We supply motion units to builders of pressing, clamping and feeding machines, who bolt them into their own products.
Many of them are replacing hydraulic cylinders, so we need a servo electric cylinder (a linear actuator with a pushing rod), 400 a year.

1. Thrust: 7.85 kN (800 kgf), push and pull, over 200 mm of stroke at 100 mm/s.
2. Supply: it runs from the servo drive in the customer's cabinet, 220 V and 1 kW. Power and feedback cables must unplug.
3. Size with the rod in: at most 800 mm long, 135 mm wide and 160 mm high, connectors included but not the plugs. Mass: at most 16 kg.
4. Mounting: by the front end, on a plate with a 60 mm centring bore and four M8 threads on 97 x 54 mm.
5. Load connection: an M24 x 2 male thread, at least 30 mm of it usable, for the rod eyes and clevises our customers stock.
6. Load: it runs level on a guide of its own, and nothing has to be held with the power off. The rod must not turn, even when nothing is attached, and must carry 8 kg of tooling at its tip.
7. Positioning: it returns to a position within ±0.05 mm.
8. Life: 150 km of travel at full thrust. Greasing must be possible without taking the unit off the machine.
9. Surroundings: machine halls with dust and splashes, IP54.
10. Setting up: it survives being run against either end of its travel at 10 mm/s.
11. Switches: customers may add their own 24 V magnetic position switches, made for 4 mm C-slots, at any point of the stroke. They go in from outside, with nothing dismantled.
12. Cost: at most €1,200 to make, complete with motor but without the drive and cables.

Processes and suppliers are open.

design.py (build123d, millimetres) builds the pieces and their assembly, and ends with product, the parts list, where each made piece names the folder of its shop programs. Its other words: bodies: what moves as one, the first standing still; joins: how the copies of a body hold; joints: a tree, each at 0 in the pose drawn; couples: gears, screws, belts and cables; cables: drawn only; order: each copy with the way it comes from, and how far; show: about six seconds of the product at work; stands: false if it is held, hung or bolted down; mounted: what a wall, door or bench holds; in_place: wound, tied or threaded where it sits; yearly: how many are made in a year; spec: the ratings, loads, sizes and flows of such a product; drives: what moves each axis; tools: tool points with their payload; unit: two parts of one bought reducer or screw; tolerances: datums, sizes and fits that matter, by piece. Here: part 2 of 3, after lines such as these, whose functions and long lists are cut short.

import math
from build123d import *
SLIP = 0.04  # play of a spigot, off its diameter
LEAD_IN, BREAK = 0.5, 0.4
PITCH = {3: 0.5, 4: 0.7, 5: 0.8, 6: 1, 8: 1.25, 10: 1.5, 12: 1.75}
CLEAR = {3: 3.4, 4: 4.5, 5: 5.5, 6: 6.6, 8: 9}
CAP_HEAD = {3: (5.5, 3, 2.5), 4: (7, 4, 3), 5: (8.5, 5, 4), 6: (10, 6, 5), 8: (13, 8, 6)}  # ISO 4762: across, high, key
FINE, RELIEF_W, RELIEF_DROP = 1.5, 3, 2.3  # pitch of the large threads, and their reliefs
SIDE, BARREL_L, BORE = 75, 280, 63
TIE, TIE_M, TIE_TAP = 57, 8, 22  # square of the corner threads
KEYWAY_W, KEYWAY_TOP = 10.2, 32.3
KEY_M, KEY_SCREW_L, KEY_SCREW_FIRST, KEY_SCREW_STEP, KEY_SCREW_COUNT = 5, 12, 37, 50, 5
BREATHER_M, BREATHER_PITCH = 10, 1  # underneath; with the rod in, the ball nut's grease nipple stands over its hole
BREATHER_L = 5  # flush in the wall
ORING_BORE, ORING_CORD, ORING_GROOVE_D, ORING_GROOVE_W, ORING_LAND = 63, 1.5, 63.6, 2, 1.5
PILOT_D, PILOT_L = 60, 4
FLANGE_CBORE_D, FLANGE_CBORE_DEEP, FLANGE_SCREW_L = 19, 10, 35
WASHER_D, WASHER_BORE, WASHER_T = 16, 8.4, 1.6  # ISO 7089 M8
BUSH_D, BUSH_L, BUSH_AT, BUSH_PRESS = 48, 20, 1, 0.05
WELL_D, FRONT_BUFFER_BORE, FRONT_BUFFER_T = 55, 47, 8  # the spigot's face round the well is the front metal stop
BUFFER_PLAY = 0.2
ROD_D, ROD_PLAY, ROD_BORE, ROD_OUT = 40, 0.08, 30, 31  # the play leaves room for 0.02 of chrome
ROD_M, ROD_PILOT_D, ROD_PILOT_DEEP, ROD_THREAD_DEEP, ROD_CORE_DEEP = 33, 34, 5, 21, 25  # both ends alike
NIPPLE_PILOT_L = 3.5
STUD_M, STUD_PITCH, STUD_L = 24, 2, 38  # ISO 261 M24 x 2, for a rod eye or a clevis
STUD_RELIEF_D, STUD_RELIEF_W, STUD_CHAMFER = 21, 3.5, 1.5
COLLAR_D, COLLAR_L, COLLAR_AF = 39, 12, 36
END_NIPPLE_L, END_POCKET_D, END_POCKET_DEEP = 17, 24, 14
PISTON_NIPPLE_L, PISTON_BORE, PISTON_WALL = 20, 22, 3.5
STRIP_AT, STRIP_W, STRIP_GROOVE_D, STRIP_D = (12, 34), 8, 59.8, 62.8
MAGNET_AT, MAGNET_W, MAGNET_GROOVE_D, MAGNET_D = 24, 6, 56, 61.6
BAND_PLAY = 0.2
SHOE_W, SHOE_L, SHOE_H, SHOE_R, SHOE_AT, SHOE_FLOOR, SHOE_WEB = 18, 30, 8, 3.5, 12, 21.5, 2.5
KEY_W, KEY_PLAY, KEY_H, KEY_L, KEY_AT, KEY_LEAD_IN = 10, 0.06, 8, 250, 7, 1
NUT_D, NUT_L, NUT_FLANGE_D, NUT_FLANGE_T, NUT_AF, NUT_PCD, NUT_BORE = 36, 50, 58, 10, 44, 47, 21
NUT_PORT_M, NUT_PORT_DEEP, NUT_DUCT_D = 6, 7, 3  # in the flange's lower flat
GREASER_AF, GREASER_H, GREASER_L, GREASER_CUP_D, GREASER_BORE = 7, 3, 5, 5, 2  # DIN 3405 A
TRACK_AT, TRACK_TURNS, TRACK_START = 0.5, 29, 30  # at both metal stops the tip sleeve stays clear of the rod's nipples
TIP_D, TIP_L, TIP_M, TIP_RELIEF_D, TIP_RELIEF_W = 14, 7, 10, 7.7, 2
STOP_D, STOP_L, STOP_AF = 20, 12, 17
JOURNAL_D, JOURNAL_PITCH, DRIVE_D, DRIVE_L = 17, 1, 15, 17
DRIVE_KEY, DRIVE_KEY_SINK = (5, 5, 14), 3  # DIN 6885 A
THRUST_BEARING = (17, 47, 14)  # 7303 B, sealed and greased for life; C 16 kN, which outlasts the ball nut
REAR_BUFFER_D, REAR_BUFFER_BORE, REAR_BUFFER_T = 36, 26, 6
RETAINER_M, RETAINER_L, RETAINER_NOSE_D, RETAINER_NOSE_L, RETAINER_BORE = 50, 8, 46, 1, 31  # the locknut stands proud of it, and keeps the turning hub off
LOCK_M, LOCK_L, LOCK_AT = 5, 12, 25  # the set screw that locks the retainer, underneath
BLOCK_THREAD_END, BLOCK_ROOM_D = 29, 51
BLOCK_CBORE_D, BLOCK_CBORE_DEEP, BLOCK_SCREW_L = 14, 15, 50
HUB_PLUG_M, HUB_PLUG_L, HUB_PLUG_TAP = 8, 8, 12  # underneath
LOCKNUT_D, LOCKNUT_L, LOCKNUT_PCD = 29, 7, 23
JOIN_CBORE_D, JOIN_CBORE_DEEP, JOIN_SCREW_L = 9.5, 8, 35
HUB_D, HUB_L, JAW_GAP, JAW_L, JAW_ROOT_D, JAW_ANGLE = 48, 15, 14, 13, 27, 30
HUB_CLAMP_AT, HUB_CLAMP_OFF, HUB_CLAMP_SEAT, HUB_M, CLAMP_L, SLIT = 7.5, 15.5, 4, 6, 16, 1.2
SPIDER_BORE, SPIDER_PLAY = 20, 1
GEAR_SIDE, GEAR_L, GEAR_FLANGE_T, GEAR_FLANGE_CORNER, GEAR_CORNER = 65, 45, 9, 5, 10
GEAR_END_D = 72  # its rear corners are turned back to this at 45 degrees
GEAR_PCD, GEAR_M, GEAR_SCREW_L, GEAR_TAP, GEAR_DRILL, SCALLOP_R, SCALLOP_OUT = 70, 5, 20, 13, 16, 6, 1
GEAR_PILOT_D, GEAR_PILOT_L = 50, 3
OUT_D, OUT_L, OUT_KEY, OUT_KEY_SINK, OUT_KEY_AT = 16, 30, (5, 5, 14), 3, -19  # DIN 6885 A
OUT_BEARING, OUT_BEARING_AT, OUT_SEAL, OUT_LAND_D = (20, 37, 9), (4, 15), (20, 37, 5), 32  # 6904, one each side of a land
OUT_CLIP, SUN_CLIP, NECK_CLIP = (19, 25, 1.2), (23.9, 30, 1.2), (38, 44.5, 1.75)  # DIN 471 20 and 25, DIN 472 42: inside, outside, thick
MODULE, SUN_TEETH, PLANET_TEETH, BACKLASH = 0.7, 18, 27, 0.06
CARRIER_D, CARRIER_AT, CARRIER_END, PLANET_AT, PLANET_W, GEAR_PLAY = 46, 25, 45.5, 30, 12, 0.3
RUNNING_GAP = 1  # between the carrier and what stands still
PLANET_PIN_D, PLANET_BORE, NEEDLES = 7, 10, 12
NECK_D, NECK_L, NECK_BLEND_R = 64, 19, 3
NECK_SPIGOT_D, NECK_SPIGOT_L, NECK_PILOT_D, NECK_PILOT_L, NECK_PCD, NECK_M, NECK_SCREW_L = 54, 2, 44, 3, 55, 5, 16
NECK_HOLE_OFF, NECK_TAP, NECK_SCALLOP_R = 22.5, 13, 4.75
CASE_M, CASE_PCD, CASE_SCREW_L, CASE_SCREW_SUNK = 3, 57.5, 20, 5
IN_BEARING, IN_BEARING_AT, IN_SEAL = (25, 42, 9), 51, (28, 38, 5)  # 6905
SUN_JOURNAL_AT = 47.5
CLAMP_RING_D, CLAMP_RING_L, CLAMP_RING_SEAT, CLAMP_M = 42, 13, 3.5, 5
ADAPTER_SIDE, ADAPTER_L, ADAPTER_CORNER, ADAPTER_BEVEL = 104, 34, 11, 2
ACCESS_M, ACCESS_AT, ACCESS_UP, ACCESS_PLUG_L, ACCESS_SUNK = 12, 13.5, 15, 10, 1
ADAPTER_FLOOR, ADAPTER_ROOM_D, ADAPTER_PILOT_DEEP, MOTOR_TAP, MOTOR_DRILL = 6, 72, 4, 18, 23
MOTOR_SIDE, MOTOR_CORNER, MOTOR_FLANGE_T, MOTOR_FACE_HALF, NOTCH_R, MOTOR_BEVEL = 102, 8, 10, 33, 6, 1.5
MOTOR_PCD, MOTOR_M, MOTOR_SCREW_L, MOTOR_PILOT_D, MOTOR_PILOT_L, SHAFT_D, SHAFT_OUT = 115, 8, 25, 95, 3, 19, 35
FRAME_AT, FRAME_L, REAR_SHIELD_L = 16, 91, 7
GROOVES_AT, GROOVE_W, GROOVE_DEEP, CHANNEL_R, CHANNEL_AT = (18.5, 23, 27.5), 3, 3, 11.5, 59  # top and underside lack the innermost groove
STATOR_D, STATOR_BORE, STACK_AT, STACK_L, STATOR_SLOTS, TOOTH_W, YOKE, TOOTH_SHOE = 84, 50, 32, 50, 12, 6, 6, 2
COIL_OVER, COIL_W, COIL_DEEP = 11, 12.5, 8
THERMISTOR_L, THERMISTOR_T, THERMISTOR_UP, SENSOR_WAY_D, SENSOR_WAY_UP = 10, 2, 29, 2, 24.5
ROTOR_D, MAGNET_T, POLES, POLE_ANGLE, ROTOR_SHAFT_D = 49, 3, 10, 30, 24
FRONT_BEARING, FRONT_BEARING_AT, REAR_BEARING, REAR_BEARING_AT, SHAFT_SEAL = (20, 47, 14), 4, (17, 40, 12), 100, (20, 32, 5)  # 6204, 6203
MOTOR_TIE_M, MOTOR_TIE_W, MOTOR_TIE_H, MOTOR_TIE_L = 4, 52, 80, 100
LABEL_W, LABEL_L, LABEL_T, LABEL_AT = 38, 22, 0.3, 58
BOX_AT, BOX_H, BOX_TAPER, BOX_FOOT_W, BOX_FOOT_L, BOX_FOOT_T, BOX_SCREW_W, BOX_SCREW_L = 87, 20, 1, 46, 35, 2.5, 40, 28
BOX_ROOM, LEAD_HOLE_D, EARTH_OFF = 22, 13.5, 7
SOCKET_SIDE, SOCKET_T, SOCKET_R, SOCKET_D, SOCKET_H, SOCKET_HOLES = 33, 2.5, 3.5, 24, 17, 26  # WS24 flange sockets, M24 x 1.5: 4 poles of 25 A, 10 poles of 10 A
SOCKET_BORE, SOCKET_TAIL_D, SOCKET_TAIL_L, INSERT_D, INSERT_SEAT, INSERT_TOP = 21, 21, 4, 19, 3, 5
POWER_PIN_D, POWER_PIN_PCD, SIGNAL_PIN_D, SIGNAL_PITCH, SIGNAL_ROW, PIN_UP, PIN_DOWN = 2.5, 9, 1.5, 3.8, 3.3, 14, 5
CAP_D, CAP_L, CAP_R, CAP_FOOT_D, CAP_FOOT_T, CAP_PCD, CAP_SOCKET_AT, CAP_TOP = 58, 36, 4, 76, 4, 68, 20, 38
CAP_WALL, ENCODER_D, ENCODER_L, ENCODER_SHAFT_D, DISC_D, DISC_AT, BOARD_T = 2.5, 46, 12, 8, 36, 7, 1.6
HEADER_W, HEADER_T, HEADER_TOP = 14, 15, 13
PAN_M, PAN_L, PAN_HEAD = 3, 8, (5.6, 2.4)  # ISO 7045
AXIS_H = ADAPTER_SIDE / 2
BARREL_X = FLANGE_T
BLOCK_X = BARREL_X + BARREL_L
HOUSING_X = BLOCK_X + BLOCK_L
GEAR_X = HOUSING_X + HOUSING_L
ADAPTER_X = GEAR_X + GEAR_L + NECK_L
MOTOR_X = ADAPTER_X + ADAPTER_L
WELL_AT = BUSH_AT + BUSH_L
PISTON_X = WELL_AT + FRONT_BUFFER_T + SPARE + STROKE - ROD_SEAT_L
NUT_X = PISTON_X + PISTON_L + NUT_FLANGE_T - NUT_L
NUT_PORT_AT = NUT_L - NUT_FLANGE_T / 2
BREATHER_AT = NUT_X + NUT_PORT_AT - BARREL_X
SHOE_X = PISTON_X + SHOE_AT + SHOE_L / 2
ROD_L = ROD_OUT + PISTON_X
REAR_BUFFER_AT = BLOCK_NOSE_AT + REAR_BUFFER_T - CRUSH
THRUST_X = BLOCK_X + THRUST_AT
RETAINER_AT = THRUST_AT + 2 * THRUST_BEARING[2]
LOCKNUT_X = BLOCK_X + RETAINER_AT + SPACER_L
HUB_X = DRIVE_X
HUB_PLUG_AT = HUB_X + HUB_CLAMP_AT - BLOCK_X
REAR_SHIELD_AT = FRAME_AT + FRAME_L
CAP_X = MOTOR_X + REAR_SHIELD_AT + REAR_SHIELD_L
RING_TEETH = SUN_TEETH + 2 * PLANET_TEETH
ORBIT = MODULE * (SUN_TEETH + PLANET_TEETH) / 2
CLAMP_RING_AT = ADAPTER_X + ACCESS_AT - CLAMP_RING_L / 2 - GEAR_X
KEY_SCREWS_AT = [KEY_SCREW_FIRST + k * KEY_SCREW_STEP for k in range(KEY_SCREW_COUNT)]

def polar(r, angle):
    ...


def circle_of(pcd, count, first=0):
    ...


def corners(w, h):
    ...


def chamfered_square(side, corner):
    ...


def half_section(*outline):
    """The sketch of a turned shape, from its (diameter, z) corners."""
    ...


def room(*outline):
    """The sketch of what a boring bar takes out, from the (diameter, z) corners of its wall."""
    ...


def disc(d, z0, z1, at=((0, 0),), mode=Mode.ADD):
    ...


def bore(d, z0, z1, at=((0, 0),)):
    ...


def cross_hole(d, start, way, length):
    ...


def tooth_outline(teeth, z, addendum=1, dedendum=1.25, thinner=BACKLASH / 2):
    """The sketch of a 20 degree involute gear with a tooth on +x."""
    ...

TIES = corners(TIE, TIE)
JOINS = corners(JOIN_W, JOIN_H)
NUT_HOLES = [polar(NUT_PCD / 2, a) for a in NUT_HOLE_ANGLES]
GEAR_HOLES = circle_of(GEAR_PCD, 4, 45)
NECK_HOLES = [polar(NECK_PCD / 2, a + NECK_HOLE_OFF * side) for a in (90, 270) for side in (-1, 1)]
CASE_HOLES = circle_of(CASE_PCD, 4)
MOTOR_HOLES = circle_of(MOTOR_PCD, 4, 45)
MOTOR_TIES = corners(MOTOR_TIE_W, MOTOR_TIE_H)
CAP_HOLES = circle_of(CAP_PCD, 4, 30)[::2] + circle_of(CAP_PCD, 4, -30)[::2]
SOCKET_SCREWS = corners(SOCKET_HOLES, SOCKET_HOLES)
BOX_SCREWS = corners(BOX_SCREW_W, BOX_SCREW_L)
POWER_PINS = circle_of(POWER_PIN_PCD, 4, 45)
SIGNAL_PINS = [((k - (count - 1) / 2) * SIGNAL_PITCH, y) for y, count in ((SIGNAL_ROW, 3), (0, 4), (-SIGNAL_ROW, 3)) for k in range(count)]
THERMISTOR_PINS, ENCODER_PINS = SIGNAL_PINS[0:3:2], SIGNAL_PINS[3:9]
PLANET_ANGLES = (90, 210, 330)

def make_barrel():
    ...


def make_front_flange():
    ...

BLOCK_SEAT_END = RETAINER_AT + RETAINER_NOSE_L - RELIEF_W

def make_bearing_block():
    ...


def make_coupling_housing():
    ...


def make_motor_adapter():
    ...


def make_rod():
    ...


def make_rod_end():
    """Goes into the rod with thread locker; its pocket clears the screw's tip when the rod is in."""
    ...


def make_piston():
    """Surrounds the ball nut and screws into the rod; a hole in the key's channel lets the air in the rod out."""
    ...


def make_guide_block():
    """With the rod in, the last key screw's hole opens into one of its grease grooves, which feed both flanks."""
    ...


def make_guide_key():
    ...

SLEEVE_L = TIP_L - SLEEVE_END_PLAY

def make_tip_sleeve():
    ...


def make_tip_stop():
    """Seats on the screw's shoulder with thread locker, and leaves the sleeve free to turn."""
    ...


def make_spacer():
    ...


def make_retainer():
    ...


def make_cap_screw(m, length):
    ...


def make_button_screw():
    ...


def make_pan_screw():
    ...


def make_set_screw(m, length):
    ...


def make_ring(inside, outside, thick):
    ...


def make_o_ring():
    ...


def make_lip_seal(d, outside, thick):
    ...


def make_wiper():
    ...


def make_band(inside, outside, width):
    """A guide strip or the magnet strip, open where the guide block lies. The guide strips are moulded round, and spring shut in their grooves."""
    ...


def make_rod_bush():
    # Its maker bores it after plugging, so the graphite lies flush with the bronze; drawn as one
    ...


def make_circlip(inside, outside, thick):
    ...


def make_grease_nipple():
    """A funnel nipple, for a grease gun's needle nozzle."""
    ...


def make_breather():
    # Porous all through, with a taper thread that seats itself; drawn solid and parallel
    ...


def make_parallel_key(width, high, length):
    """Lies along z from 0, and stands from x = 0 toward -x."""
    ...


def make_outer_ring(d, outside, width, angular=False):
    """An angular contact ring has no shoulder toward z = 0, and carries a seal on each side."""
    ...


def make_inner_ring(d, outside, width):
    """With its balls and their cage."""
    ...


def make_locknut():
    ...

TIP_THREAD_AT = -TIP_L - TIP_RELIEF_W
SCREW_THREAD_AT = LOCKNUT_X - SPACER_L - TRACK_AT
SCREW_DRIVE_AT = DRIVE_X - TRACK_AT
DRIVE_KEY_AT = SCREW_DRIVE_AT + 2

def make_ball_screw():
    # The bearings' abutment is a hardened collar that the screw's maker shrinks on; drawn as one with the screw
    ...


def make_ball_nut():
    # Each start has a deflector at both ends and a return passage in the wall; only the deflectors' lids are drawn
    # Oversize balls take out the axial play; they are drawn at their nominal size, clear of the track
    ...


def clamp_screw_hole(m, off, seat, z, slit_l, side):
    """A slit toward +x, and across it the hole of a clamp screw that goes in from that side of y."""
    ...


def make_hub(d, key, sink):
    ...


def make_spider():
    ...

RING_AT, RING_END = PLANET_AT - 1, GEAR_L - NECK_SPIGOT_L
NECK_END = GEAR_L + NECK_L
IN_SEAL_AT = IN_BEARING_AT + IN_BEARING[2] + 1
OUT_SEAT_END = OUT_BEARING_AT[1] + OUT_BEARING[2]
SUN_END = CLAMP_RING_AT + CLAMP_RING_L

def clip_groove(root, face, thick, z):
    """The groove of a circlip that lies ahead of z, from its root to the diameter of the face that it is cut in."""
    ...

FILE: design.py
def make_gear_case():
    """One output bearing goes in from each end, against the land between them."""
    with BuildPart() as case:
        with BuildSketch():
            Polygon(*chamfered_square(GEAR_SIDE, GEAR_FLANGE_CORNER), align=None)
        extrude(amount=GEAR_FLANGE_T)
        with BuildSketch(Plane.XY.offset(GEAR_FLANGE_T)):
            Polygon(*chamfered_square(GEAR_SIDE, GEAR_CORNER), align=None)
        extrude(amount=GEAR_L - GEAR_FLANGE_T)
        chamfer(case.edges().group_by(Axis.Z)[-1], 1)
        revolve(half_section((GEAR_END_D, GEAR_L), (2 * GEAR_SIDE, GEAR_L), (2 * GEAR_SIDE, GEAR_L - GEAR_SIDE + GEAR_END_D / 2)), Axis.Z, mode=Mode.SUBTRACT)
        bore(2 * SCALLOP_R, GEAR_FLANGE_T, GEAR_L, circle_of(GEAR_PCD + 2 * SCALLOP_OUT, 4, 45))
        d = GEAR_PILOT_D - SLIP
        revolve(room((d - 2 * LEAD_IN, -GEAR_PILOT_L), (d, LEAD_IN - GEAR_PILOT_L), (d, 0)), Axis.Z)
        bore(CLEAR[GEAR_M], 0, GEAR_FLANGE_T, GEAR_HOLES)
        bore(OUT_LAND_D, 0, GEAR_L)
        bore(OUT_BEARING[1], -GEAR_PILOT_L, OUT_BEARING_AT[0] + OUT_BEARING[2])
        bore(OUT_BEARING[1], OUT_BEARING_AT[1], OUT_SEAT_END)
        bore(CARRIER_D + 2 * RUNNING_GAP, CARRIER_AT - RUNNING_GAP, RING_AT)
        bore(NECK_SPIGOT_D, RING_END, GEAR_L)
        bore(CASE_M, GEAR_L - 8, GEAR_L, CASE_HOLES)
        extrude(tooth_outline(RING_TEETH, RING_AT, 1.25, 0.85, -BACKLASH / 2), GEAR_L - RING_AT, dir=(0, 0, 1), mode=Mode.SUBTRACT)
    return case.part


def make_carrier():
    """Its shoulder and a circlip hold it in the output bearings."""
    with BuildPart() as carrier:
        revolve(room((OUT_D - 2 * LEAD_IN, -OUT_L), (OUT_D, LEAD_IN - OUT_L), (OUT_D, -GEAR_PILOT_L - 1), (OUT_BEARING[0], -GEAR_PILOT_L - 1), (OUT_BEARING[0], OUT_SEAT_END),
                     (OUT_BEARING[0] + 4, OUT_SEAT_END), (OUT_BEARING[0] + 4, CARRIER_AT), (CARRIER_D, CARRIER_AT), (CARRIER_D, CARRIER_END)), Axis.Z)
        clip_groove(OUT_CLIP[0], OUT_BEARING[0], OUT_CLIP[2], OUT_BEARING_AT[0])
        planets = [polar(ORBIT, a) for a in PLANET_ANGLES]
        bore(MODULE * (PLANET_TEETH + 4), PLANET_AT - GEAR_PLAY, PLANET_AT + PLANET_W + GEAR_PLAY, planets)
        bore(MODULE * (SUN_TEETH + 5), RING_AT, CARRIER_END)
        bore(PLANET_PIN_D, CARRIER_AT, CARRIER_END, planets)
        add(Rot(0, 0, 180) * Pos(OUT_KEY_SINK - OUT_D / 2, 0, OUT_KEY_AT) * make_parallel_key(*OUT_KEY), mode=Mode.SUBTRACT)
    return carrier.part


def make_planet():
    with BuildPart() as planet:
        extrude(tooth_outline(PLANET_TEETH, 0), PLANET_W, dir=(0, 0, 1))
        bore(PLANET_BORE, 0, PLANET_W)
    return planet.part


def make_planet_pin():
    with BuildPart() as pin:
        disc(PLANET_PIN_D, 0, CARRIER_END - CARRIER_AT)
    return pin.part


def make_needle_cage():
    with BuildPart() as cage:
        pitch, needle = (PLANET_BORE + PLANET_PIN_D) / 2, (PLANET_BORE - PLANET_PIN_D) / 2
        disc(PLANET_BORE, 0, PLANET_W)
        bore(PLANET_PIN_D + SLIP, 0, PLANET_W)
        bore(PLANET_BORE, 1, PLANET_W - 1)
        disc(needle - 0.05, 1, PLANET_W - 1, circle_of(pitch + 0.02, NEEDLES))
    return cage.part


def make_sun_shaft():
    """The sun gear, its journal and the slit clamp ring for the motor's shaft. Its shoulder and a circlip hold it in the input bearing, with the ring clear of the neck."""
    with BuildPart() as sun:
        teeth_end = PLANET_AT + PLANET_W + 1
        shank, journal, ring_at = MODULE * (SUN_TEETH + 3), IN_BEARING[0], CLAMP_RING_AT - SLIT
        revolve(room((shank, teeth_end), (shank, SUN_JOURNAL_AT), (journal, SUN_JOURNAL_AT), (journal, IN_BEARING_AT + IN_BEARING[2]), (IN_SEAL[0], IN_BEARING_AT + IN_BEARING[2]),
                     (IN_SEAL[0], ring_at), (CLAMP_RING_D, ring_at), (CLAMP_RING_D, SUN_END - 1), (CLAMP_RING_D - 2, SUN_END)), Axis.Z)
        clip_groove(SUN_CLIP[0], journal, SUN_CLIP[2], IN_BEARING_AT)
        revolve(room((SHAFT_D, MOTOR_X - SHAFT_OUT - 1 - GEAR_X), (SHAFT_D, SUN_END - LEAD_IN), (SHAFT_D + 2 * LEAD_IN, SUN_END)), Axis.Z, mode=Mode.SUBTRACT)
        with Locations((0, 0, CLAMP_RING_AT)):  # frees the ring from the shaft on the screw's side
            Box(CLAMP_RING_D / 2, CLAMP_RING_D, SLIT, align=(Align.MIN, Align.CENTER, Align.MAX), mode=Mode.SUBTRACT)
        clamp_screw_hole(CLAMP_M, ACCESS_UP, CLAMP_RING_SEAT, CLAMP_RING_AT + CLAMP_RING_L / 2, CLAMP_RING_L, 1)
        extrude(tooth_outline(SUN_TEETH, PLANET_AT), teeth_end - PLANET_AT, dir=(0, 0, 1))
    return sun.part


def make_gear_neck():
    with BuildPart() as neck:
        d, end = NECK_PILOT_D - SLIP, NECK_END + NECK_PILOT_L
        foot_d, foot_at = NECK_D + 2 * (NECK_BLEND_R + BREAK), NECK_END - BREAK
        revolve(room((NECK_SPIGOT_D, RING_END), (NECK_SPIGOT_D, GEAR_L), (NECK_D - 2, GEAR_L), (NECK_D, GEAR_L + 1), (NECK_D, foot_at),
                     (foot_d, foot_at), (foot_d, NECK_END), (d, NECK_END), (d, end - LEAD_IN), (d - 2 * LEAD_IN, end)), Axis.Z)
        fillet(neck.edges().filter_by(GeomType.CIRCLE).filter_by_position(Axis.Z, GEAR_L + 2, foot_at).sort_by(SortBy.RADIUS)[0], NECK_BLEND_R)
        bore(2 * NECK_SCALLOP_R, GEAR_L, NECK_END, GEAR_HOLES)
        bore(IN_SEAL[1], RING_END, end)
        bore(IN_BEARING[1], RING_END, IN_BEARING_AT + IN_BEARING[2])
        bore(CARRIER_D + 2 * RUNNING_GAP, RING_END, CARRIER_END + RUNNING_GAP)
        clip_groove(NECK_CLIP[1], IN_BEARING[1], NECK_CLIP[2], IN_BEARING_AT)
        bore(NECK_M, NECK_END - NECK_TAP, NECK_END, NECK_HOLES)
        bore(CLEAR[CASE_M], GEAR_L, NECK_END, CASE_HOLES)
        bore(CAP_HEAD[CASE_M][0] + 0.1, NECK_END - CASE_SCREW_SUNK, NECK_END, CASE_HOLES)
    return neck.part


# ================================================================ servo motor, bought
MOTOR_TOP = MOTOR_SIDE / 2
MOTOR_END = REAR_SHIELD_AT + REAR_SHIELD_L
COIL_TOP = STATOR_D / 2 - YOKE
TERMINAL_TOP = STATOR_D / 2 - 2
SOCKET_UP = MOTOR_TOP + BOX_H


def motor_outline(z):
    """The sketch of the case: a square whose corners are cut away for the flange screws."""
    with BuildSketch(Plane.XY.offset(z)) as sketch:
        Rectangle(MOTOR_SIDE, MOTOR_SIDE)
        with Locations(*corners(2 * MOTOR_FACE_HALF + MOTOR_TOP, 2 * MOTOR_FACE_HALF + MOTOR_TOP)):
            RectangleRounded(MOTOR_TOP, MOTOR_TOP, NOTCH_R, mode=Mode.SUBTRACT)
        chamfer([v for v in sketch.vertices() if max(abs(v.X), abs(v.Y)) > MOTOR_TOP - BREAK], MOTOR_BEVEL)
    return sketch.sketch


def make_front_shield():
    with BuildPart() as shield:
        with BuildSketch():
            Polygon(*chamfered_square(MOTOR_SIDE, MOTOR_CORNER), align=None)
        extrude(amount=MOTOR_FLANGE_T)
        extrude(motor_outline(MOTOR_FLANGE_T), FRAME_AT - MOTOR_FLANGE_T)
        d = MOTOR_PILOT_D - SLIP
        revolve(room((d - 2 * LEAD_IN, -MOTOR_PILOT_L), (d, LEAD_IN - MOTOR_PILOT_L), (d, 0)), Axis.Z)
        disc(STATOR_D, FRAME_AT, FRAME_AT + 2)
        bore(STATOR_D - 6, MOTOR_FLANGE_T - 2, FRAME_AT + 2)
        disc(FRONT_BEARING[1] + 8, 0, FRONT_BEARING_AT + FRONT_BEARING[2])
        bore(FRONT_BEARING[1], FRONT_BEARING_AT, FRAME_AT + 2)
        bore(SHAFT_SEAL[1], -MOTOR_PILOT_L, FRAME_AT)
        bore(CLEAR[MOTOR_M], 0, MOTOR_FLANGE_T, MOTOR_HOLES)
        bore(MOTOR_TIE_M, 6, FRAME_AT, MOTOR_TIES)
    return shield.part


def make_motor_frame():
    with BuildPart() as frame:
        extrude(motor_outline(FRAME_AT), FRAME_L)
        with BuildSketch(Plane.XY.offset(FRAME_AT)):
            for first, grooves in ((0, GROOVES_AT), (90, GROOVES_AT[1:])):
                with PolarLocations(0, 2, first), Locations(*[(MOTOR_TOP, side * y) for y in grooves for side in (1, -1)]):
                    Rectangle(2 * GROOVE_DEEP, GROOVE_W)
            with PolarLocations(CHANNEL_AT, 4, 45):
                Circle(CHANNEL_R)
            Circle(STATOR_D / 2)
        extrude(amount=FRAME_L, mode=Mode.SUBTRACT)
        with Locations((0, MOTOR_TOP, BOX_AT)):  # the terminal box's pad
            Box(BOX_FOOT_W, 2 * GROOVE_DEEP, BOX_FOOT_L, align=(Align.CENTER, Align.MAX, Align.CENTER))
        bore(CLEAR[MOTOR_TIE_M], FRAME_AT, REAR_SHIELD_AT, MOTOR_TIES)
        cross_hole(LEAD_HOLE_D, (0, 0, BOX_AT), (0, 1, 0), MOTOR_SIDE)
        for x, z in [*BOX_SCREWS, (EARTH_OFF, EARTH_OFF)]:
            cross_hole(PAN_M, (x, MOTOR_TOP, BOX_AT + z), (0, -1, 0), PAN_L)
    return frame.part


def make_rear_shield():
    with BuildPart() as shield:
        extrude(motor_outline(REAR_SHIELD_AT), REAR_SHIELD_L)
        chamfer(shield.edges().group_by(Axis.Z)[-1], MOTOR_BEVEL)
        disc(STATOR_D, REAR_SHIELD_AT - 2, REAR_SHIELD_AT)
        disc(REAR_BEARING[1] + 8, REAR_BEARING_AT, REAR_SHIELD_AT)
        bore(REAR_BEARING[1], REAR_BEARING_AT, REAR_BEARING_AT + REAR_BEARING[2])
        bore(REAR_BEARING[1] - 8, REAR_BEARING_AT, MOTOR_END)
        bore(CLEAR[MOTOR_TIE_M], REAR_SHIELD_AT, MOTOR_END, MOTOR_TIES)
        bore(CAP_HEAD[MOTOR_TIE_M][0] + 1, MOTOR_END - CAP_HEAD[MOTOR_TIE_M][1], MOTOR_END, MOTOR_TIES)
        bore(PAN_M, MOTOR_END - 6, MOTOR_END, CAP_HOLES)
        bore(SENSOR_WAY_D, REAR_BEARING_AT, MOTOR_END, [(x, SENSOR_WAY_UP) for x, _ in THERMISTOR_PINS])
    return shield.part


def make_stator():
    with BuildPart() as stator:
        with BuildSketch():
            Circle(STATOR_D / 2)
            Circle(COIL_TOP, mode=Mode.SUBTRACT)
            Circle(STATOR_BORE / 2 + TOOTH_SHOE)
            with PolarLocations(0, STATOR_SLOTS):
                Rectangle(COIL_TOP + 1, TOOTH_W, align=(Align.MIN, Align.CENTER))
            with PolarLocations(0, STATOR_SLOTS, 180 / STATOR_SLOTS):
                Rectangle(COIL_TOP - 1, 2, align=(Align.MIN, Align.CENTER), mode=Mode.SUBTRACT)
            Circle(STATOR_BORE / 2, mode=Mode.SUBTRACT)
        extrude(amount=STACK_L)
    return stator.part


def make_winding():
    """Twelve tooth coils and the ring that joins them, with its terminal block on top."""
    with BuildPart() as winding:
        inner, middle = STATOR_BORE / 2 + TOOTH_SHOE, STACK_L / 2
        for k in range(STATOR_SLOTS):
            way = (*polar(1, 360 * k / STATOR_SLOTS), 0)
            with BuildSketch(Plane((inner * way[0], inner * way[1], middle), x_dir=(0, 0, 1), z_dir=way)):
                SlotOverall(STACK_L + COIL_OVER + 2, COIL_W)
                Rectangle(STACK_L, TOOTH_W, mode=Mode.SUBTRACT)
            extrude(amount=COIL_DEEP)
        revolve(half_section((2 * inner, STACK_L + 4), (2 * COIL_TOP, STACK_L + 4), (2 * COIL_TOP, STACK_L + COIL_OVER), (2 * inner, STACK_L + COIL_OVER)), Axis.Z)
        with Locations((0, inner + 2, BOX_AT - STACK_AT)):
            Box(POWER_PIN_PCD, TERMINAL_TOP - inner - 2, POWER_PIN_PCD - 1, align=(Align.CENTER, Align.MIN, Align.CENTER))
    return winding.part


def make_thermistor():
    """Lies on the winding's rear end, in reinforced insulation."""
    with BuildPart() as bead:
        with BuildSketch():
            SlotOverall(THERMISTOR_L, THERMISTOR_T)
        extrude(amount=THERMISTOR_T)
    return bead.part


def make_motor_shaft():
    with BuildPart() as shaft:
        front, rear, d = FRONT_BEARING_AT + FRONT_BEARING[2], REAR_BEARING_AT + REAR_BEARING[2], SHAFT_D - 0.01
        revolve(room((d - 2 * LEAD_IN, -SHAFT_OUT), (d, LEAD_IN - SHAFT_OUT), (d, -MOTOR_PILOT_L - 1), (FRONT_BEARING[0], -MOTOR_PILOT_L - 1), (FRONT_BEARING[0], front), (ROTOR_SHAFT_D, front),
                     (ROTOR_SHAFT_D, REAR_BEARING_AT - 3), (REAR_BEARING[0] + 4, REAR_BEARING_AT - 3), (REAR_BEARING[0] + 4, REAR_BEARING_AT), (REAR_BEARING[0], REAR_BEARING_AT), (REAR_BEARING[0], rear + 1),
                     (ENCODER_SHAFT_D, rear + 1), (ENCODER_SHAFT_D, MOTOR_END + DISC_AT + 1)), Axis.Z)
    return shaft.part


def make_rotor():
    """The laminated core with its ten magnets."""
    with BuildPart() as rotor:
        with BuildSketch():
            with PolarLocations(0, POLES):
                Polygon((0, 0), polar(ROTOR_D, -POLE_ANGLE / 2), polar(ROTOR_D, POLE_ANGLE / 2), align=None)
            Circle(ROTOR_D / 2, mode=Mode.INTERSECT)
            Circle(ROTOR_D / 2 - MAGNET_T)
            Circle(ROTOR_SHAFT_D / 2, mode=Mode.SUBTRACT)
        extrude(amount=STACK_L)
    return rotor.part


def make_encoder_base():
    with BuildPart() as base:
        disc(ENCODER_D, 0, ENCODER_L)
        bore(ENCODER_D - 5, 2, ENCODER_L)
        bore(2 * ENCODER_SHAFT_D + 2, 0, 2)
        with Locations((0, DISC_D / 2 - 2, 2)):  # the lamp under the track
            Box(6, 6, DISC_AT - 3, align=(Align.CENTER, Align.CENTER, Align.MIN))
    return base.part


def make_encoder_disc():
    with BuildPart() as code:
        disc(2 * ENCODER_SHAFT_D, 0, DISC_AT)
        disc(DISC_D, DISC_AT, DISC_AT + 1)
        bore(ENCODER_SHAFT_D, 0, DISC_AT + 1)
    return code.part


def make_encoder_board():
    with BuildPart() as board:
        disc(ENCODER_D, 0, BOARD_T)
        with Locations((0, DISC_D / 2 - 3, 0)):  # the reading chip
            Box(7, 5, 2.5, align=(Align.CENTER, Align.CENTER, Align.MAX))
        with Locations((0, -4, BOARD_T)):  # interpolator
            Box(10, 10, 1.4, align=(Align.CENTER, Align.CENTER, Align.MIN))
        with Locations((-13, -4, BOARD_T), (13, -4, BOARD_T)):  # line driver and regulator
            Box(4, 5, 1.6, align=(Align.CENTER, Align.CENTER, Align.MIN))
        with Locations((0, HEADER_TOP, BOARD_T)):  # keyed header
            Box(HEADER_W, 6, HEADER_T, align=(Align.CENTER, Align.MAX, Align.MIN))
    return board.part


def make_rear_cap():
    with BuildPart() as cap:
        disc(CAP_D, 0, CAP_L)
        fillet(cap.edges().group_by(Axis.Z)[-1], CAP_R)
        disc(CAP_FOOT_D, 0, CAP_FOOT_T)
        with BuildSketch(Plane.XZ):
            with Locations((0, CAP_SOCKET_AT)):
                RectangleRounded(SOCKET_SIDE - 1, SOCKET_SIDE - 1, SOCKET_R)
        extrude(amount=-CAP_TOP)
        bore(CAP_D - 2 * CAP_WALL, 0, CAP_L - CAP_WALL)
        cross_hole(SOCKET_TAIL_D, (0, 0, CAP_SOCKET_AT), (0, 1, 0), CAP_TOP)
        for x, z in SOCKET_SCREWS:
            cross_hole(PAN_M, (x, CAP_TOP, CAP_SOCKET_AT + z), (0, -1, 0), PAN_L)
        bore(CLEAR[PAN_M], 0, CAP_FOOT_T, CAP_HOLES)
    return cap.part


def make_terminal_box():
    with BuildPart() as box:
        with BuildSketch():
            RectangleRounded(BOX_FOOT_W, BOX_FOOT_L, 3)
        extrude(amount=BOX_FOOT_T)
        with BuildSketch(Plane.XY.offset(BOX_FOOT_T)):
            RectangleRounded(SOCKET_SIDE + BOX_TAPER, SOCKET_SIDE + BOX_TAPER, SOCKET_R)
        with BuildSketch(Plane.XY.offset(BOX_H)):
            RectangleRounded(SOCKET_SIDE, SOCKET_SIDE, SOCKET_R)
        loft()
        with BuildSketch():
            RectangleRounded(BOX_ROOM, BOX_ROOM, 3)
        extrude(amount=BOX_H - SOCKET_TAIL_L, mode=Mode.SUBTRACT)
        bore(SOCKET_TAIL_D, 0, BOX_H)
        bore(PAN_M, BOX_H - PAN_L, BOX_H, SOCKET_SCREWS)
        bore(CLEAR[PAN_M], 0, BOX_FOOT_T, BOX_SCREWS)
    return box.part


def make_socket():
    with BuildPart() as socket:
        with BuildSketch():
            RectangleRounded(SOCKET_SIDE, SOCKET_SIDE, SOCKET_R)
        extrude(amount=SOCKET_T)
        revolve(room((SOCKET_TAIL_D, -SOCKET_TAIL_L), (SOCKET_TAIL_D, 0), (SOCKET_D, 0), (SOCKET_D, SOCKET_T + SOCKET_H - 1), (SOCKET_D - 1.5, SOCKET_T + SOCKET_H)), Axis.Z)
        bore(SOCKET_BORE, INSERT_SEAT, SOCKET_T + SOCKET_H)
        bore(INSERT_D, -SOCKET_TAIL_L, INSERT_SEAT)
        with Locations((0, SOCKET_BORE / 2, INSERT_TOP)):  # the key
            Box(2, 2, SOCKET_H - INSERT_TOP, align=(Align.CENTER, Align.CENTER, Align.MIN))
        bore(CLEAR[PAN_M], 0, SOCKET_T, SOCKET_SCREWS)
    return socket.part


def make_insulator(pin_d, pins):
    with BuildPart() as insulator:
        revolve(room((INSERT_D, -SOCKET_TAIL_L), (INSERT_D, INSERT_SEAT), (SOCKET_BORE, INSERT_SEAT), (SOCKET_BORE, INSERT_TOP)), Axis.Z)
        bore(pin_d, -SOCKET_TAIL_L, INSERT_TOP, pins)
    return insulator.part


def make_contact(d):
    with BuildPart() as pin:
        disc(d, -PIN_DOWN, PIN_UP + SOCKET_T)
        fillet(pin.edges().group_by(Axis.Z)[-1], d / 3)
    return pin.part


def make_rating_plate():
    with BuildPart() as plate:
        with BuildSketch():
            RectangleRounded(LABEL_W, LABEL_L, 1)
        extrude(amount=LABEL_T)
    return plate.part


# ================================================================ assembly
def along(x, across=0, up=0):
    """A place on or beside the axis, with z toward the motor."""
    return Location(Plane((x, across, AXIS_H + up), x_dir=(0, 1, 0), z_dir=(1, 0, 0)))


def upright(x, up):
    """A place above the axis, with z up and x toward the far side."""
    return Pos(x, 0, AXIS_H + up) * Rot(0, 0, 90)


FORWARD = Rot(0, 180, 0)
SUN_PLACE = along(GEAR_X) * Rot(0, 0, 90)
GEAR_HUB_PLACE = along(HUB_X + 2 * HUB_L + SPIDER_PLAY + JAW_GAP) * FORWARD
HUB_SCREW = Pos(HUB_CLAMP_OFF, -HUB_CLAMP_SEAT, HUB_CLAMP_AT) * Rot(90, 0, 0)
POWER_SOCKET_PLACE = upright(MOTOR_X + BOX_AT, SOCKET_UP)
SIGNAL_SOCKET_PLACE = upright(CAP_X + CAP_SOCKET_AT, CAP_TOP)
THERMISTOR_X = MOTOR_X + STACK_AT + STACK_L + COIL_OVER
PLANET_PLACES = [along(GEAR_X + PLANET_AT) * Rot(0, 0, a) * Pos(ORBIT, 0) for a in PLANET_ANGLES]

if __name__ == "__main__":
    flange_screw, block_screw, motor_screw = (make_cap_screw(TIE_M, length) for length in (FLANGE_SCREW_L, BLOCK_SCREW_L, MOTOR_SCREW_L))
    key_screw, join_screw, gear_screw, short_screw = (make_cap_screw(KEY_M, length) for length in (KEY_SCREW_L, JOIN_SCREW_L, GEAR_SCREW_L, CLAMP_L))
    case_screw, tie_screw, pan_screw, nut_screw = make_cap_screw(CASE_M, CASE_SCREW_L), make_cap_screw(MOTOR_TIE_M, MOTOR_TIE_L), make_pan_screw(), make_button_screw()
    washer, o_ring, hub_screw, socket = make_ring(WASHER_BORE, WASHER_D, WASHER_T), make_o_ring(), make_cap_screw(HUB_M, CLAMP_L), make_socket()
    strip = make_band(STRIP_GROOVE_D, STRIP_D, STRIP_W)
    thrust_outer, thrust_inner = make_outer_ring(*THRUST_BEARING, angular=True), make_inner_ring(*THRUST_BEARING)
    out_outer, out_inner = make_outer_ring(*OUT_BEARING), make_inner_ring(*OUT_BEARING)
    planet, planet_pin, needles = make_planet(), make_planet_pin(), make_needle_cage()
    power_pin, signal_pin = make_contact(POWER_PIN_D), make_contact(SIGNAL_PIN_D)
    thrust_places = [along(THRUST_X), along(BLOCK_X + RETAINER_AT) * FORWARD]  # back to back
    ring_middle = ORING_LAND + ORING_GROOVE_W / 2

    assembly = Compound(children=[
        along(BARREL_X) * make_barrel(),  # Barrel-1
        Pos(BARREL_X + KEY_AT, 0, AXIS_H + KEYWAY_TOP - KEY_H) * make_guide_key(),  # Guide key-1
        *[upright(BARREL_X + z, SIDE / 2) * key_screw for z in KEY_SCREWS_AT],  # Key screw
        upright(BARREL_X + BREATHER_AT, -SIDE / 2) * FORWARD * make_breather(),  # Breather-1
        *[along(x) * o_ring for x in (BARREL_X + ring_middle, BLOCK_X - ring_middle)],  # O-ring
        along(0) * make_front_flange(),  # Front flange-1
        *[along(FLANGE_CBORE_DEEP - WASHER_T, *p) * washer for p in TIES],  # Flange washer
        *[along(FLANGE_CBORE_DEEP - WASHER_T, *p) * FORWARD * flange_screw for p in TIES],  # Flange screw
        along(BUSH_AT) * make_rod_bush(),  # Rod bush-1
        along(-PILOT_L) * make_wiper(),  # Wiper-1
        along(WELL_AT) * make_ring(FRONT_BUFFER_BORE, WELL_D - BUFFER_PLAY, FRONT_BUFFER_T),  # Front buffer-1
        along(-ROD_OUT) * make_rod(),  # Rod-1
        along(-ROD_OUT) * make_rod_end(),  # Rod end-1
        along(PISTON_X) * make_piston(),  # Piston-1
        Pos(SHOE_X, 0, AXIS_H + SHOE_FLOOR) * make_guide_block(),  # Guide block-1
        *[along(PISTON_X + z + BAND_PLAY / 2) * strip for z in STRIP_AT],  # Guide strip
        along(PISTON_X + MAGNET_AT + BAND_PLAY / 2) * make_band(MAGNET_GROOVE_D, MAGNET_D, MAGNET_W),  # Magnet ring-1
        along(NUT_X) * make_ball_nut(),  # Ball nut-1
        upright(NUT_X + NUT_PORT_AT, -NUT_AF / 2) * FORWARD * make_grease_nipple(),  # Grease nipple-1
        *[along(NUT_X + NUT_L, *p) * nut_screw for p in NUT_HOLES],  # Nut screw
        along(TRACK_AT) * make_ball_screw(),  # Ball screw-1

        along(TRACK_AT - SLEEVE_L) * make_tip_sleeve(),  # Tip sleeve-1
        along(TRACK_AT - TIP_L - STOP_L) * make_tip_stop(),  # Tip stop-1
        along(BLOCK_X) * make_bearing_block(),  # Bearing block-1
        *[along(HOUSING_X - BLOCK_CBORE_DEEP, *p) * block_screw for p in TIES],  # Block screw
        along(BLOCK_X + REAR_BUFFER_AT - REAR_BUFFER_T) * make_ring(REAR_BUFFER_BORE, REAR_BUFFER_D - BUFFER_PLAY, REAR_BUFFER_T),  # Rear buffer-1
        *[place * thrust_outer for place in thrust_places],  # Thrust bearing outer ring
        *[place * thrust_inner for place in thrust_places],  # Thrust bearing inner ring
        along(BLOCK_X + RETAINER_AT) * make_retainer(),  # Retainer-1
        Pos(BLOCK_X + LOCK_AT, 0, AXIS_H - RETAINER_M / 2 - LOCK_L) * FORWARD * make_set_screw(LOCK_M, LOCK_L),  # Retainer lock screw-1
        along(BLOCK_X + RETAINER_AT) * make_spacer(),  # Spacer-1
        along(LOCKNUT_X) * make_locknut(),  # Locknut-1
        along(TRACK_AT + DRIVE_KEY_AT, DRIVE_KEY_SINK - DRIVE_D / 2) * make_parallel_key(*DRIVE_KEY),  # Screw key-1
        along(HUB_X) * make_hub(DRIVE_D, DRIVE_KEY, DRIVE_KEY_SINK),  # Screw hub-1
        along(HUB_X + HUB_L + SPIDER_PLAY / 2) * make_spider(),  # Spider-1
        GEAR_HUB_PLACE * make_hub(OUT_D, OUT_KEY, OUT_KEY_SINK),  # Gearbox hub-1
        *[place * HUB_SCREW * hub_screw for place in (along(HUB_X), GEAR_HUB_PLACE)],  # Hub screw
        Pos(BLOCK_X + HUB_PLUG_AT, HUB_CLAMP_OFF, AXIS_H - SIDE / 2 + ACCESS_SUNK) * FORWARD * make_set_screw(HUB_PLUG_M, HUB_PLUG_L),  # Block plug-1
        along(HOUSING_X) * make_coupling_housing(),  # Coupling housing-1
        *[along(GEAR_X - JOIN_CBORE_DEEP, *p) * join_screw for p in JOINS],  # Housing screw
        along(GEAR_X) * make_gear_case(),  # Gearbox case with ring gear-1
        *[along(GEAR_X + GEAR_FLANGE_T, *p) * gear_screw for p in GEAR_HOLES],  # Gearbox screw
        along(GEAR_X) * make_carrier(),  # Planet carrier-1
        along(GEAR_X + OUT_KEY_AT) * Rot(0, 0, 180) * Pos(OUT_KEY_SINK - OUT_D / 2, 0) * make_parallel_key(*OUT_KEY),  # Gearbox key-1
        along(GEAR_X - GEAR_PILOT_L) * make_lip_seal(*OUT_SEAL),  # Output seal-1
        along(GEAR_X + OUT_BEARING_AT[0] - OUT_CLIP[2]) * make_circlip(*OUT_CLIP),  # Carrier circlip-1
        *[along(GEAR_X + z) * out_outer for z in OUT_BEARING_AT],  # Output bearing outer ring
        *[along(GEAR_X + z) * out_inner for z in OUT_BEARING_AT],  # Output bearing inner ring
        *[place * planet for place in PLANET_PLACES],  # Planet gear
        *[place * needles for place in PLANET_PLACES],  # Needle cage
        *[place * Pos(0, 0, CARRIER_AT - PLANET_AT) * planet_pin for place in PLANET_PLACES],  # Planet pin
        SUN_PLACE * make_sun_shaft(),  # Sun shaft-1
        along(GEAR_X) * make_gear_neck(),  # Gearbox neck-1
        *[along(ADAPTER_X - CASE_SCREW_SUNK, *p) * case_screw for p in CASE_HOLES],  # Case screw
        along(GEAR_X + IN_BEARING_AT) * make_outer_ring(*IN_BEARING),  # Input bearing outer ring-1
        along(GEAR_X + IN_BEARING_AT) * make_inner_ring(*IN_BEARING),  # Input bearing inner ring-1
        along(GEAR_X + IN_BEARING_AT - SUN_CLIP[2]) * make_circlip(*SUN_CLIP),  # Sun circlip-1
        along(GEAR_X + IN_BEARING_AT - NECK_CLIP[2]) * make_circlip(*NECK_CLIP),  # Neck circlip-1
        along(GEAR_X + IN_SEAL_AT + IN_SEAL[2]) * FORWARD * make_lip_seal(*IN_SEAL),  # Input seal-1
        SUN_PLACE * Pos(ACCESS_UP, CLAMP_RING_SEAT, CLAMP_RING_AT + CLAMP_RING_L / 2) * Rot(-90, 0, 0) * short_screw,  # Clamp screw-1
        along(ADAPTER_X) * make_motor_adapter(),  # Motor adapter-1
        *[along(ADAPTER_X + ADAPTER_FLOOR, *p) * short_screw for p in NECK_HOLES],  # Adapter screw
        Pos(ADAPTER_X + ACCESS_AT, ACCESS_SUNK - ADAPTER_SIDE / 2, AXIS_H + ACCESS_UP) * Rot(90, 0, 0) * make_set_screw(ACCESS_M, ACCESS_PLUG_L),  # Access plug-1
        along(MOTOR_X) * make_front_shield(),  # Motor front shield-1
        *[along(MOTOR_X + MOTOR_FLANGE_T, *p) * motor_screw for p in MOTOR_HOLES],  # Motor screw
        along(MOTOR_X) * make_motor_frame(),  # Motor frame-1
        along(MOTOR_X) * make_rear_shield(),  # Motor rear shield-1
        *[along(CAP_X - CAP_HEAD[MOTOR_TIE_M][1], *p) * tie_screw for p in MOTOR_TIES],  # Motor tie screw
        along(MOTOR_X + STACK_AT) * make_stator(),  # Motor stator-1
        along(MOTOR_X + STACK_AT) * make_winding(),  # Motor winding-1
        along(THERMISTOR_X, 0, THERMISTOR_UP) * make_thermistor(),  # Winding thermistor-1
        along(MOTOR_X) * make_motor_shaft(),  # Motor shaft-1
        along(MOTOR_X + STACK_AT) * make_rotor(),  # Motor rotor-1
        along(MOTOR_X - MOTOR_PILOT_L + 1) * make_lip_seal(*SHAFT_SEAL),  # Motor shaft seal-1
        along(MOTOR_X + FRONT_BEARING_AT) * make_outer_ring(*FRONT_BEARING),  # Motor front bearing outer ring-1
        along(MOTOR_X + FRONT_BEARING_AT) * make_inner_ring(*FRONT_BEARING),  # Motor front bearing inner ring-1
        along(MOTOR_X + REAR_BEARING_AT) * make_outer_ring(*REAR_BEARING),  # Motor rear bearing outer ring-1
        along(MOTOR_X + REAR_BEARING_AT) * make_inner_ring(*REAR_BEARING),  # Motor rear bearing inner ring-1
        along(CAP_X) * make_encoder_base(),  # Encoder base-1
        along(CAP_X) * make_encoder_disc(),  # Encoder disc-1
        along(CAP_X + ENCODER_L) * make_encoder_board(),  # Encoder board-1
        along(CAP_X) * make_rear_cap(),  # Motor rear cap-1
        upright(MOTOR_X + BOX_AT, MOTOR_TOP) * make_terminal_box(),  # Terminal box-1
        POWER_SOCKET_PLACE * socket,  # Power socket-1
        POWER_SOCKET_PLACE * make_insulator(POWER_PIN_D, POWER_PINS),  # Power insulator-1
        *[POWER_SOCKET_PLACE * Pos(*p) * power_pin for p in POWER_PINS],  # Power contact
        SIGNAL_SOCKET_PLACE * socket,  # Encoder socket-1
        SIGNAL_SOCKET_PLACE * make_insulator(SIGNAL_PIN_D, SIGNAL_PINS),  # Signal insulator-1
        *[SIGNAL_SOCKET_PLACE * Pos(*p) * signal_pin for p in SIGNAL_PINS],  # Signal contact
        *[place * Pos(*p, SOCKET_T) * pan_screw for place in (POWER_SOCKET_PLACE, SIGNAL_SOCKET_PLACE) for p in SOCKET_SCREWS],  # Socket screw
        *[upright(MOTOR_X + BOX_AT, MOTOR_TOP + BOX_FOOT_T) * Pos(*p) * pan_screw for p in BOX_SCREWS],  # Box screw
        Pos(MOTOR_X + BOX_AT + EARTH_OFF, EARTH_OFF, AXIS_H + MOTOR_TOP) * pan_screw,  # Earth screw-1
        *[along(CAP_X + CAP_FOOT_T, *p) * pan_screw for p in CAP_HOLES],  # Cap screw
        upright(MOTOR_X + LABEL_AT, MOTOR_TOP) * make_rating_plate(),  # Rating plate-1
    ])


# ================================================================ product
def copies(name, count):
    return [f"{name}-{k + 1}" for k in range(count)]


def thread(male, d, pitch, z0, z1, at=(0, 0)):
    return {"male": male, "d": d, "pitch": pitch, "from": [*at, z0], "to": [*at, z1]}


def clamp_thread(m, off, z, side):
    return [{"male": False, "d": m, "pitch": PITCH[m], "from": [off, -side * SLIT / 2, z], "to": [off, -side * (CLAMP_L - 2), z]}]


def made(folder, material, finish, *threads):
    return {"folder": folder, "material": material, "finish": finish, **({"threads": list(threads)} if threads else {})}


def bought(name, material, finish, grams, **more):
    return {"bought": name, "material": material, "finish": finish, "grams": grams, **more}


def standard(name, finish="blackened steel"):
    return {"bought": name, "finish": finish}


def on_axis(x):
    return [x, 0, AXIS_H]


MOTOR = "AC servo motor, 100 frame, 220 V 1 kW 3000 rpm 3.18 N m, with 17-bit encoder and PTC thermal protector"
GEARBOX = "planetary gearbox, size 60, 5:1, 50 N m"
BALL_SCREW = "rolled ball screw 20 x 10 C7, two starts, with flanged nut of 2 x 3.7 turns, lightly preloaded by oversize balls, Ca 25 kN, ends machined"
THRUST_PAIR = "angular contact ball bearing 7303 B-2RS 17x47x14, sealed, matched for light preload"
ALU, STEEL, ALLOY_STEEL, RACE_STEEL, NBR = "aluminium 6061-T6", "steel C45", "alloy steel 42CrMo4", "bearing steel 100Cr6", "rubber NBR"
ANODISED, SATIN_BLACK, MATT_BLACK, CHAMPAGNE = "#3c3c40 anodised aluminium", "#26262b paint", "#2e2e2c paint", "#c4b8ae paint"

# A part of several materials (the rotor with its magnets, a seal with its case) is listed by its main one
# name: count, material, finish, grams
GEARBOX_PARTS = {
    "Gearbox case with ring gear": (1, ALLOY_STEEL, CHAMPAGNE, 815),
    "Planet carrier": (1, ALLOY_STEEL, "steel", 257),
    "Gearbox key": (1, STEEL, "steel", 2.5),
    "Output seal": (1, NBR, "black rubber", 3),
    "Carrier circlip": (1, "spring steel", "blackened steel", 1.5),
    "Output bearing outer ring": (2, RACE_STEEL, "steel", 18),
    "Output bearing inner ring": (2, RACE_STEEL, "steel", 19),
    "Planet gear": (3, "case-hardening steel 16MnCr5", "steel", 19),
    "Needle cage": (3, RACE_STEEL, "steel", 2),
    "Planet pin": (3, RACE_STEEL, "steel", 6),
    "Sun shaft": (1, "case-hardening steel 16MnCr5", "steel", 204),
    "Gearbox neck": (1, ALU, SATIN_BLACK, 94),
    "Case screw": (4, "bolt steel 23MnB4", "blackened steel", 1.5),
    "Input bearing outer ring": (1, RACE_STEEL, "steel", 21),
    "Input bearing inner ring": (1, RACE_STEEL, "steel", 22),
    "Sun circlip": (1, "spring steel", "blackened steel", 2),
    "Neck circlip": (1, "spring steel", "blackened steel", 5),
    "Input seal": (1, NBR, "black rubber", 3),
    "Clamp screw": (1, "bolt steel 23MnB4", "blackened steel", 4),
}
MOTOR_PARTS = {
    "Motor front shield": (1, "aluminium A380", SATIN_BLACK, 360),
    "Motor frame": (1, "aluminium 6063-T6", SATIN_BLACK, 750),
    "Motor rear shield": (1, "aluminium A380", SATIN_BLACK, 180),
    "Motor tie screw": (4, "bolt steel 23MnB4", "blackened steel", 11),
    "Motor stator": (1, "electrical steel M270-35A", "steel", 915),
    "Motor winding": (1, "copper", "copper", 400),
    "Winding thermistor": (1, "PBT-GF30", "blue plastic", 0.2),
    "Motor shaft": (1, STEEL, "steel", 440),
    "Motor rotor": (1, "electrical steel M270-35A", "steel", 520),
    "Motor shaft seal": (1, NBR, "black rubber", 3),
    "Motor front bearing outer ring": (1, RACE_STEEL, "steel", 52),
    "Motor front bearing inner ring": (1, RACE_STEEL, "steel", 54),
    "Motor rear bearing outer ring": (1, RACE_STEEL, "steel", 32),
    "Motor rear bearing inner ring": (1, RACE_STEEL, "steel", 33),
    "Encoder base": (1, "PBT-GF30", "black plastic", 12),
    "Encoder disc": (1, "glass", "clear", 6),
    "Encoder board": (1, "FR4", "green plastic", 8),
    "Motor rear cap": (1, "aluminium A380", SATIN_BLACK, 95),
    "Terminal box": (1, "aluminium A380", MATT_BLACK, 38),
    "Power socket": (1, "aluminium A380", MATT_BLACK, 11),
    "Power insulator": (1, "PBT-GF30 V0", "black plastic", 4),
    "Power contact": (4, "brass C360", "silver", 1),
    "Encoder socket": (1, "aluminium A380", MATT_BLACK, 11),
    "Signal insulator": (1, "PBT-GF30 V0", "black plastic", 4),
    "Signal contact": (len(SIGNAL_PINS), "brass C360", "silver", 0.4),
    "Socket screw": (8, "bolt steel 23MnB4", "blackened steel", 0.8),
    "Box screw": (4, "bolt steel 23MnB4", "blackened steel", 0.8),
    "Earth screw": (1, "bolt steel 23MnB4", "zinc steel", 0.8),
    "Cap screw": (4, "bolt steel 23MnB4", "blackened steel", 0.8),
    "Rating plate": (1, "aluminium 1050-H14", "#d8d8dc paint", 0.7),
}
UNIT_THREADS = {
    "Sun shaft": {"threads": clamp_thread(CLAMP_M, ACCESS_UP, CLAMP_RING_AT + CLAMP_RING_L / 2, 1)},
    "Gearbox neck": {"threads": [thread(False, NECK_M, PITCH[NECK_M], NECK_END, NECK_END - NECK_TAP, p) for p in NECK_HOLES]},
    "Clamp screw": {"threads": [thread(True, CLAMP_M, PITCH[CLAMP_M], 0, -CLAMP_L)]},
}


def unit_pieces(unit, parts):
    return {name: bought(unit, *row[1:], **UNIT_THREADS.get(name, {})) for name, row in parts.items()}


def unit_copies(parts):
    return [copy for name, row in parts.items() for copy in copies(name, row[0])]


def lead(d, finish, x, y, top, bottom):
    """A wire that hangs straight from a socket's contact to its terminal."""
    return {"d": d, "finish": finish, "through": [["frame", [x, y, AXIS_H + top], [0, 0, -1]], ["frame", [x, y, AXIS_H + bottom], [0, 0, -1]]]}


def thermistor_lead(x, y):
    """From its contact in the encoder's socket, past the encoder and through the rear shield."""
    way = [(CAP_X + CAP_SOCKET_AT - y, CAP_TOP - PIN_DOWN, DOWN), (CAP_X + CAP_SOCKET_AT / 2, SENSOR_WAY_UP, FRONT), (MOTOR_X + REAR_SHIELD_AT - 3, SENSOR_WAY_UP, FRONT), (THERMISTOR_X + THERMISTOR_T, THERMISTOR_UP, FRONT)]
    return {"d": 1, "finish": "yellow plastic", "through": [["frame", [at, x, AXIS_H + up], heading] for at, up, heading in way]}


EARTH_POINT = [MOTOR_X + BOX_AT + EARTH_OFF, EARTH_OFF, AXIS_H + MOTOR_TOP + PAN_HEAD[1]]
TOOL_POINT = on_axis(-ROD_OUT - COLLAR_L - STUD_L)
FRONT, REAR, UP, DOWN = [-1, 0, 0], [1, 0, 0], [0, 0, 1], [0, 0, -1]

product = {
    "name": "Servo electric cylinder (linear actuator), size 75",
    "yearly": 400,
    "pieces": {
        "Barrel": made("barrel", "aluminium 6063-T6", "#d6d8da anodised aluminium"),
        "Front flange": made("front_flange", ALU, ANODISED),
        "Bearing block": made("bearing_block", ALU, ANODISED, thread(False, RETAINER_M, FINE, BLOCK_THREAD_END, BLOCK_SEAT_END + RELIEF_W)),
        "Coupling housing": made("coupling_housing", ALU, ANODISED),
        "Motor adapter": made("motor_adapter", ALU, ANODISED),
        "Rod": made("rod", ALLOY_STEEL, "chrome", thread(False, ROD_M, FINE, ROD_PILOT_DEEP, ROD_THREAD_DEEP), thread(False, ROD_M, FINE, ROD_L - ROD_PILOT_DEEP, ROD_L - ROD_THREAD_DEEP)),
        "Rod end": made("rod_end", STEEL, "blackened steel", thread(True, ROD_M, FINE, NIPPLE_PILOT_L + RELIEF_W, END_NIPPLE_L), thread(True, STUD_M, STUD_PITCH, -COLLAR_L - STUD_RELIEF_W, -COLLAR_L - STUD_L)),
        "Piston": made("piston", "aluminium 7075-T6", "aluminium", thread(True, ROD_M, FINE, -NIPPLE_PILOT_L - RELIEF_W, -PISTON_NIPPLE_L)),
        "Guide key": made("guide_key", STEEL, "steel"),
        "Guide block": made("guide_block", "phosphor bronze", "bronze"),
        "Tip sleeve": made("tip_sleeve", "acetal (POM)", "white plastic"),
        "Tip stop": made("tip_stop", "free-cutting steel 11SMnPb30", "steel"),
        "Spacer": made("spacer", STEEL, "steel"),
        "Retainer": made("retainer", ALLOY_STEEL, "blackened steel", thread(True, RETAINER_M, FINE, RETAINER_NOSE_L, RETAINER_L)),
        "Ball screw": bought(BALL_SCREW, "hardened shaft steel", "steel", 730, threads=[thread(True, TIP_M, PITCH[TIP_M], TIP_THREAD_AT, -TIP_L - STOP_L), thread(True, JOURNAL_D, JOURNAL_PITCH, SCREW_THREAD_AT, SCREW_DRIVE_AT)]),
        "Ball nut": bought(BALL_SCREW, "case-hardening steel 16MnCr5", "steel", 350, threads=[{"male": False, "d": NUT_PORT_M, "pitch": PITCH[NUT_PORT_M], "from": [0, -NUT_AF / 2, NUT_PORT_AT], "to": [0, NUT_PORT_DEEP - NUT_AF / 2, NUT_PORT_AT]}]),
        "Grease nipple": bought("funnel grease nipple DIN 3405 A M6", "free-cutting steel 11SMnPb30", "zinc steel", 2, threads=[thread(True, NUT_PORT_M, PITCH[NUT_PORT_M], 0, -GREASER_L)]),
        "Thrust bearing outer ring": bought(THRUST_PAIR, RACE_STEEL, "steel", 57),
        "Thrust bearing inner ring": bought(THRUST_PAIR, RACE_STEEL, "steel", 53),
        "Locknut": bought("bearing locknut M17x1 with face holes and locking patch", STEEL, "blackened steel", 23, threads=[thread(False, JOURNAL_D, JOURNAL_PITCH, 0, LOCKNUT_L)]),
        "Screw key": bought("parallel key DIN 6885 A 5x5x14", STEEL, "steel", 2.5),
        "Screw hub": bought("jaw coupling clamp hub D48, bore 15 with keyway", "aluminium 7075-T6", "aluminium", 73, threads=clamp_thread(HUB_M, HUB_CLAMP_OFF, HUB_CLAMP_AT, -1)),
        "Gearbox hub": bought("jaw coupling clamp hub D48, bore 16 with keyway", "aluminium 7075-T6", "aluminium", 72, threads=clamp_thread(HUB_M, HUB_CLAMP_OFF, HUB_CLAMP_AT, -1)),
        "Spider": bought("jaw coupling spider D48, 64 Shore D, 45 N m, peak 90 N m", "TPU", "green plastic", 14),
        "Guide strip": bought("split piston guide ring 63 x 8 x 1.5, PTFE-filled acetal", "acetal (POM)", "brown plastic", 3, flexible=True),
        "Magnet ring": bought("bonded magnet strip 6 x 2.8", NBR, "dark grey rubber", 10),  # ferrite in NBR, listed by its binder
        "Rod bush": bought("graphite-plugged bronze bush 40x48x20", "phosphor bronze", "bronze", 90),
        "Wiper": bought("metal-cased polyurethane rod wiper 40x48x4/7", "TPU", "black rubber", 6),
        "Front buffer": bought("rubber buffer ring 47x55x8 NBR 90 Shore A", NBR, "black rubber", 6),
        "Rear buffer": bought("rubber buffer ring 26x36x6 NBR 90 Shore A", NBR, "black rubber", 3.5),
        "O-ring": standard(f"ORING {ORING_BORE}x{ORING_CORD}", "black rubber"),
        "Breather": bought("sintered breather plug M10x1, flush, hex socket", "sintered bronze", "bronze", 2, threads=[thread(True, BREATHER_M, BREATHER_PITCH, 0, -BREATHER_L)]),
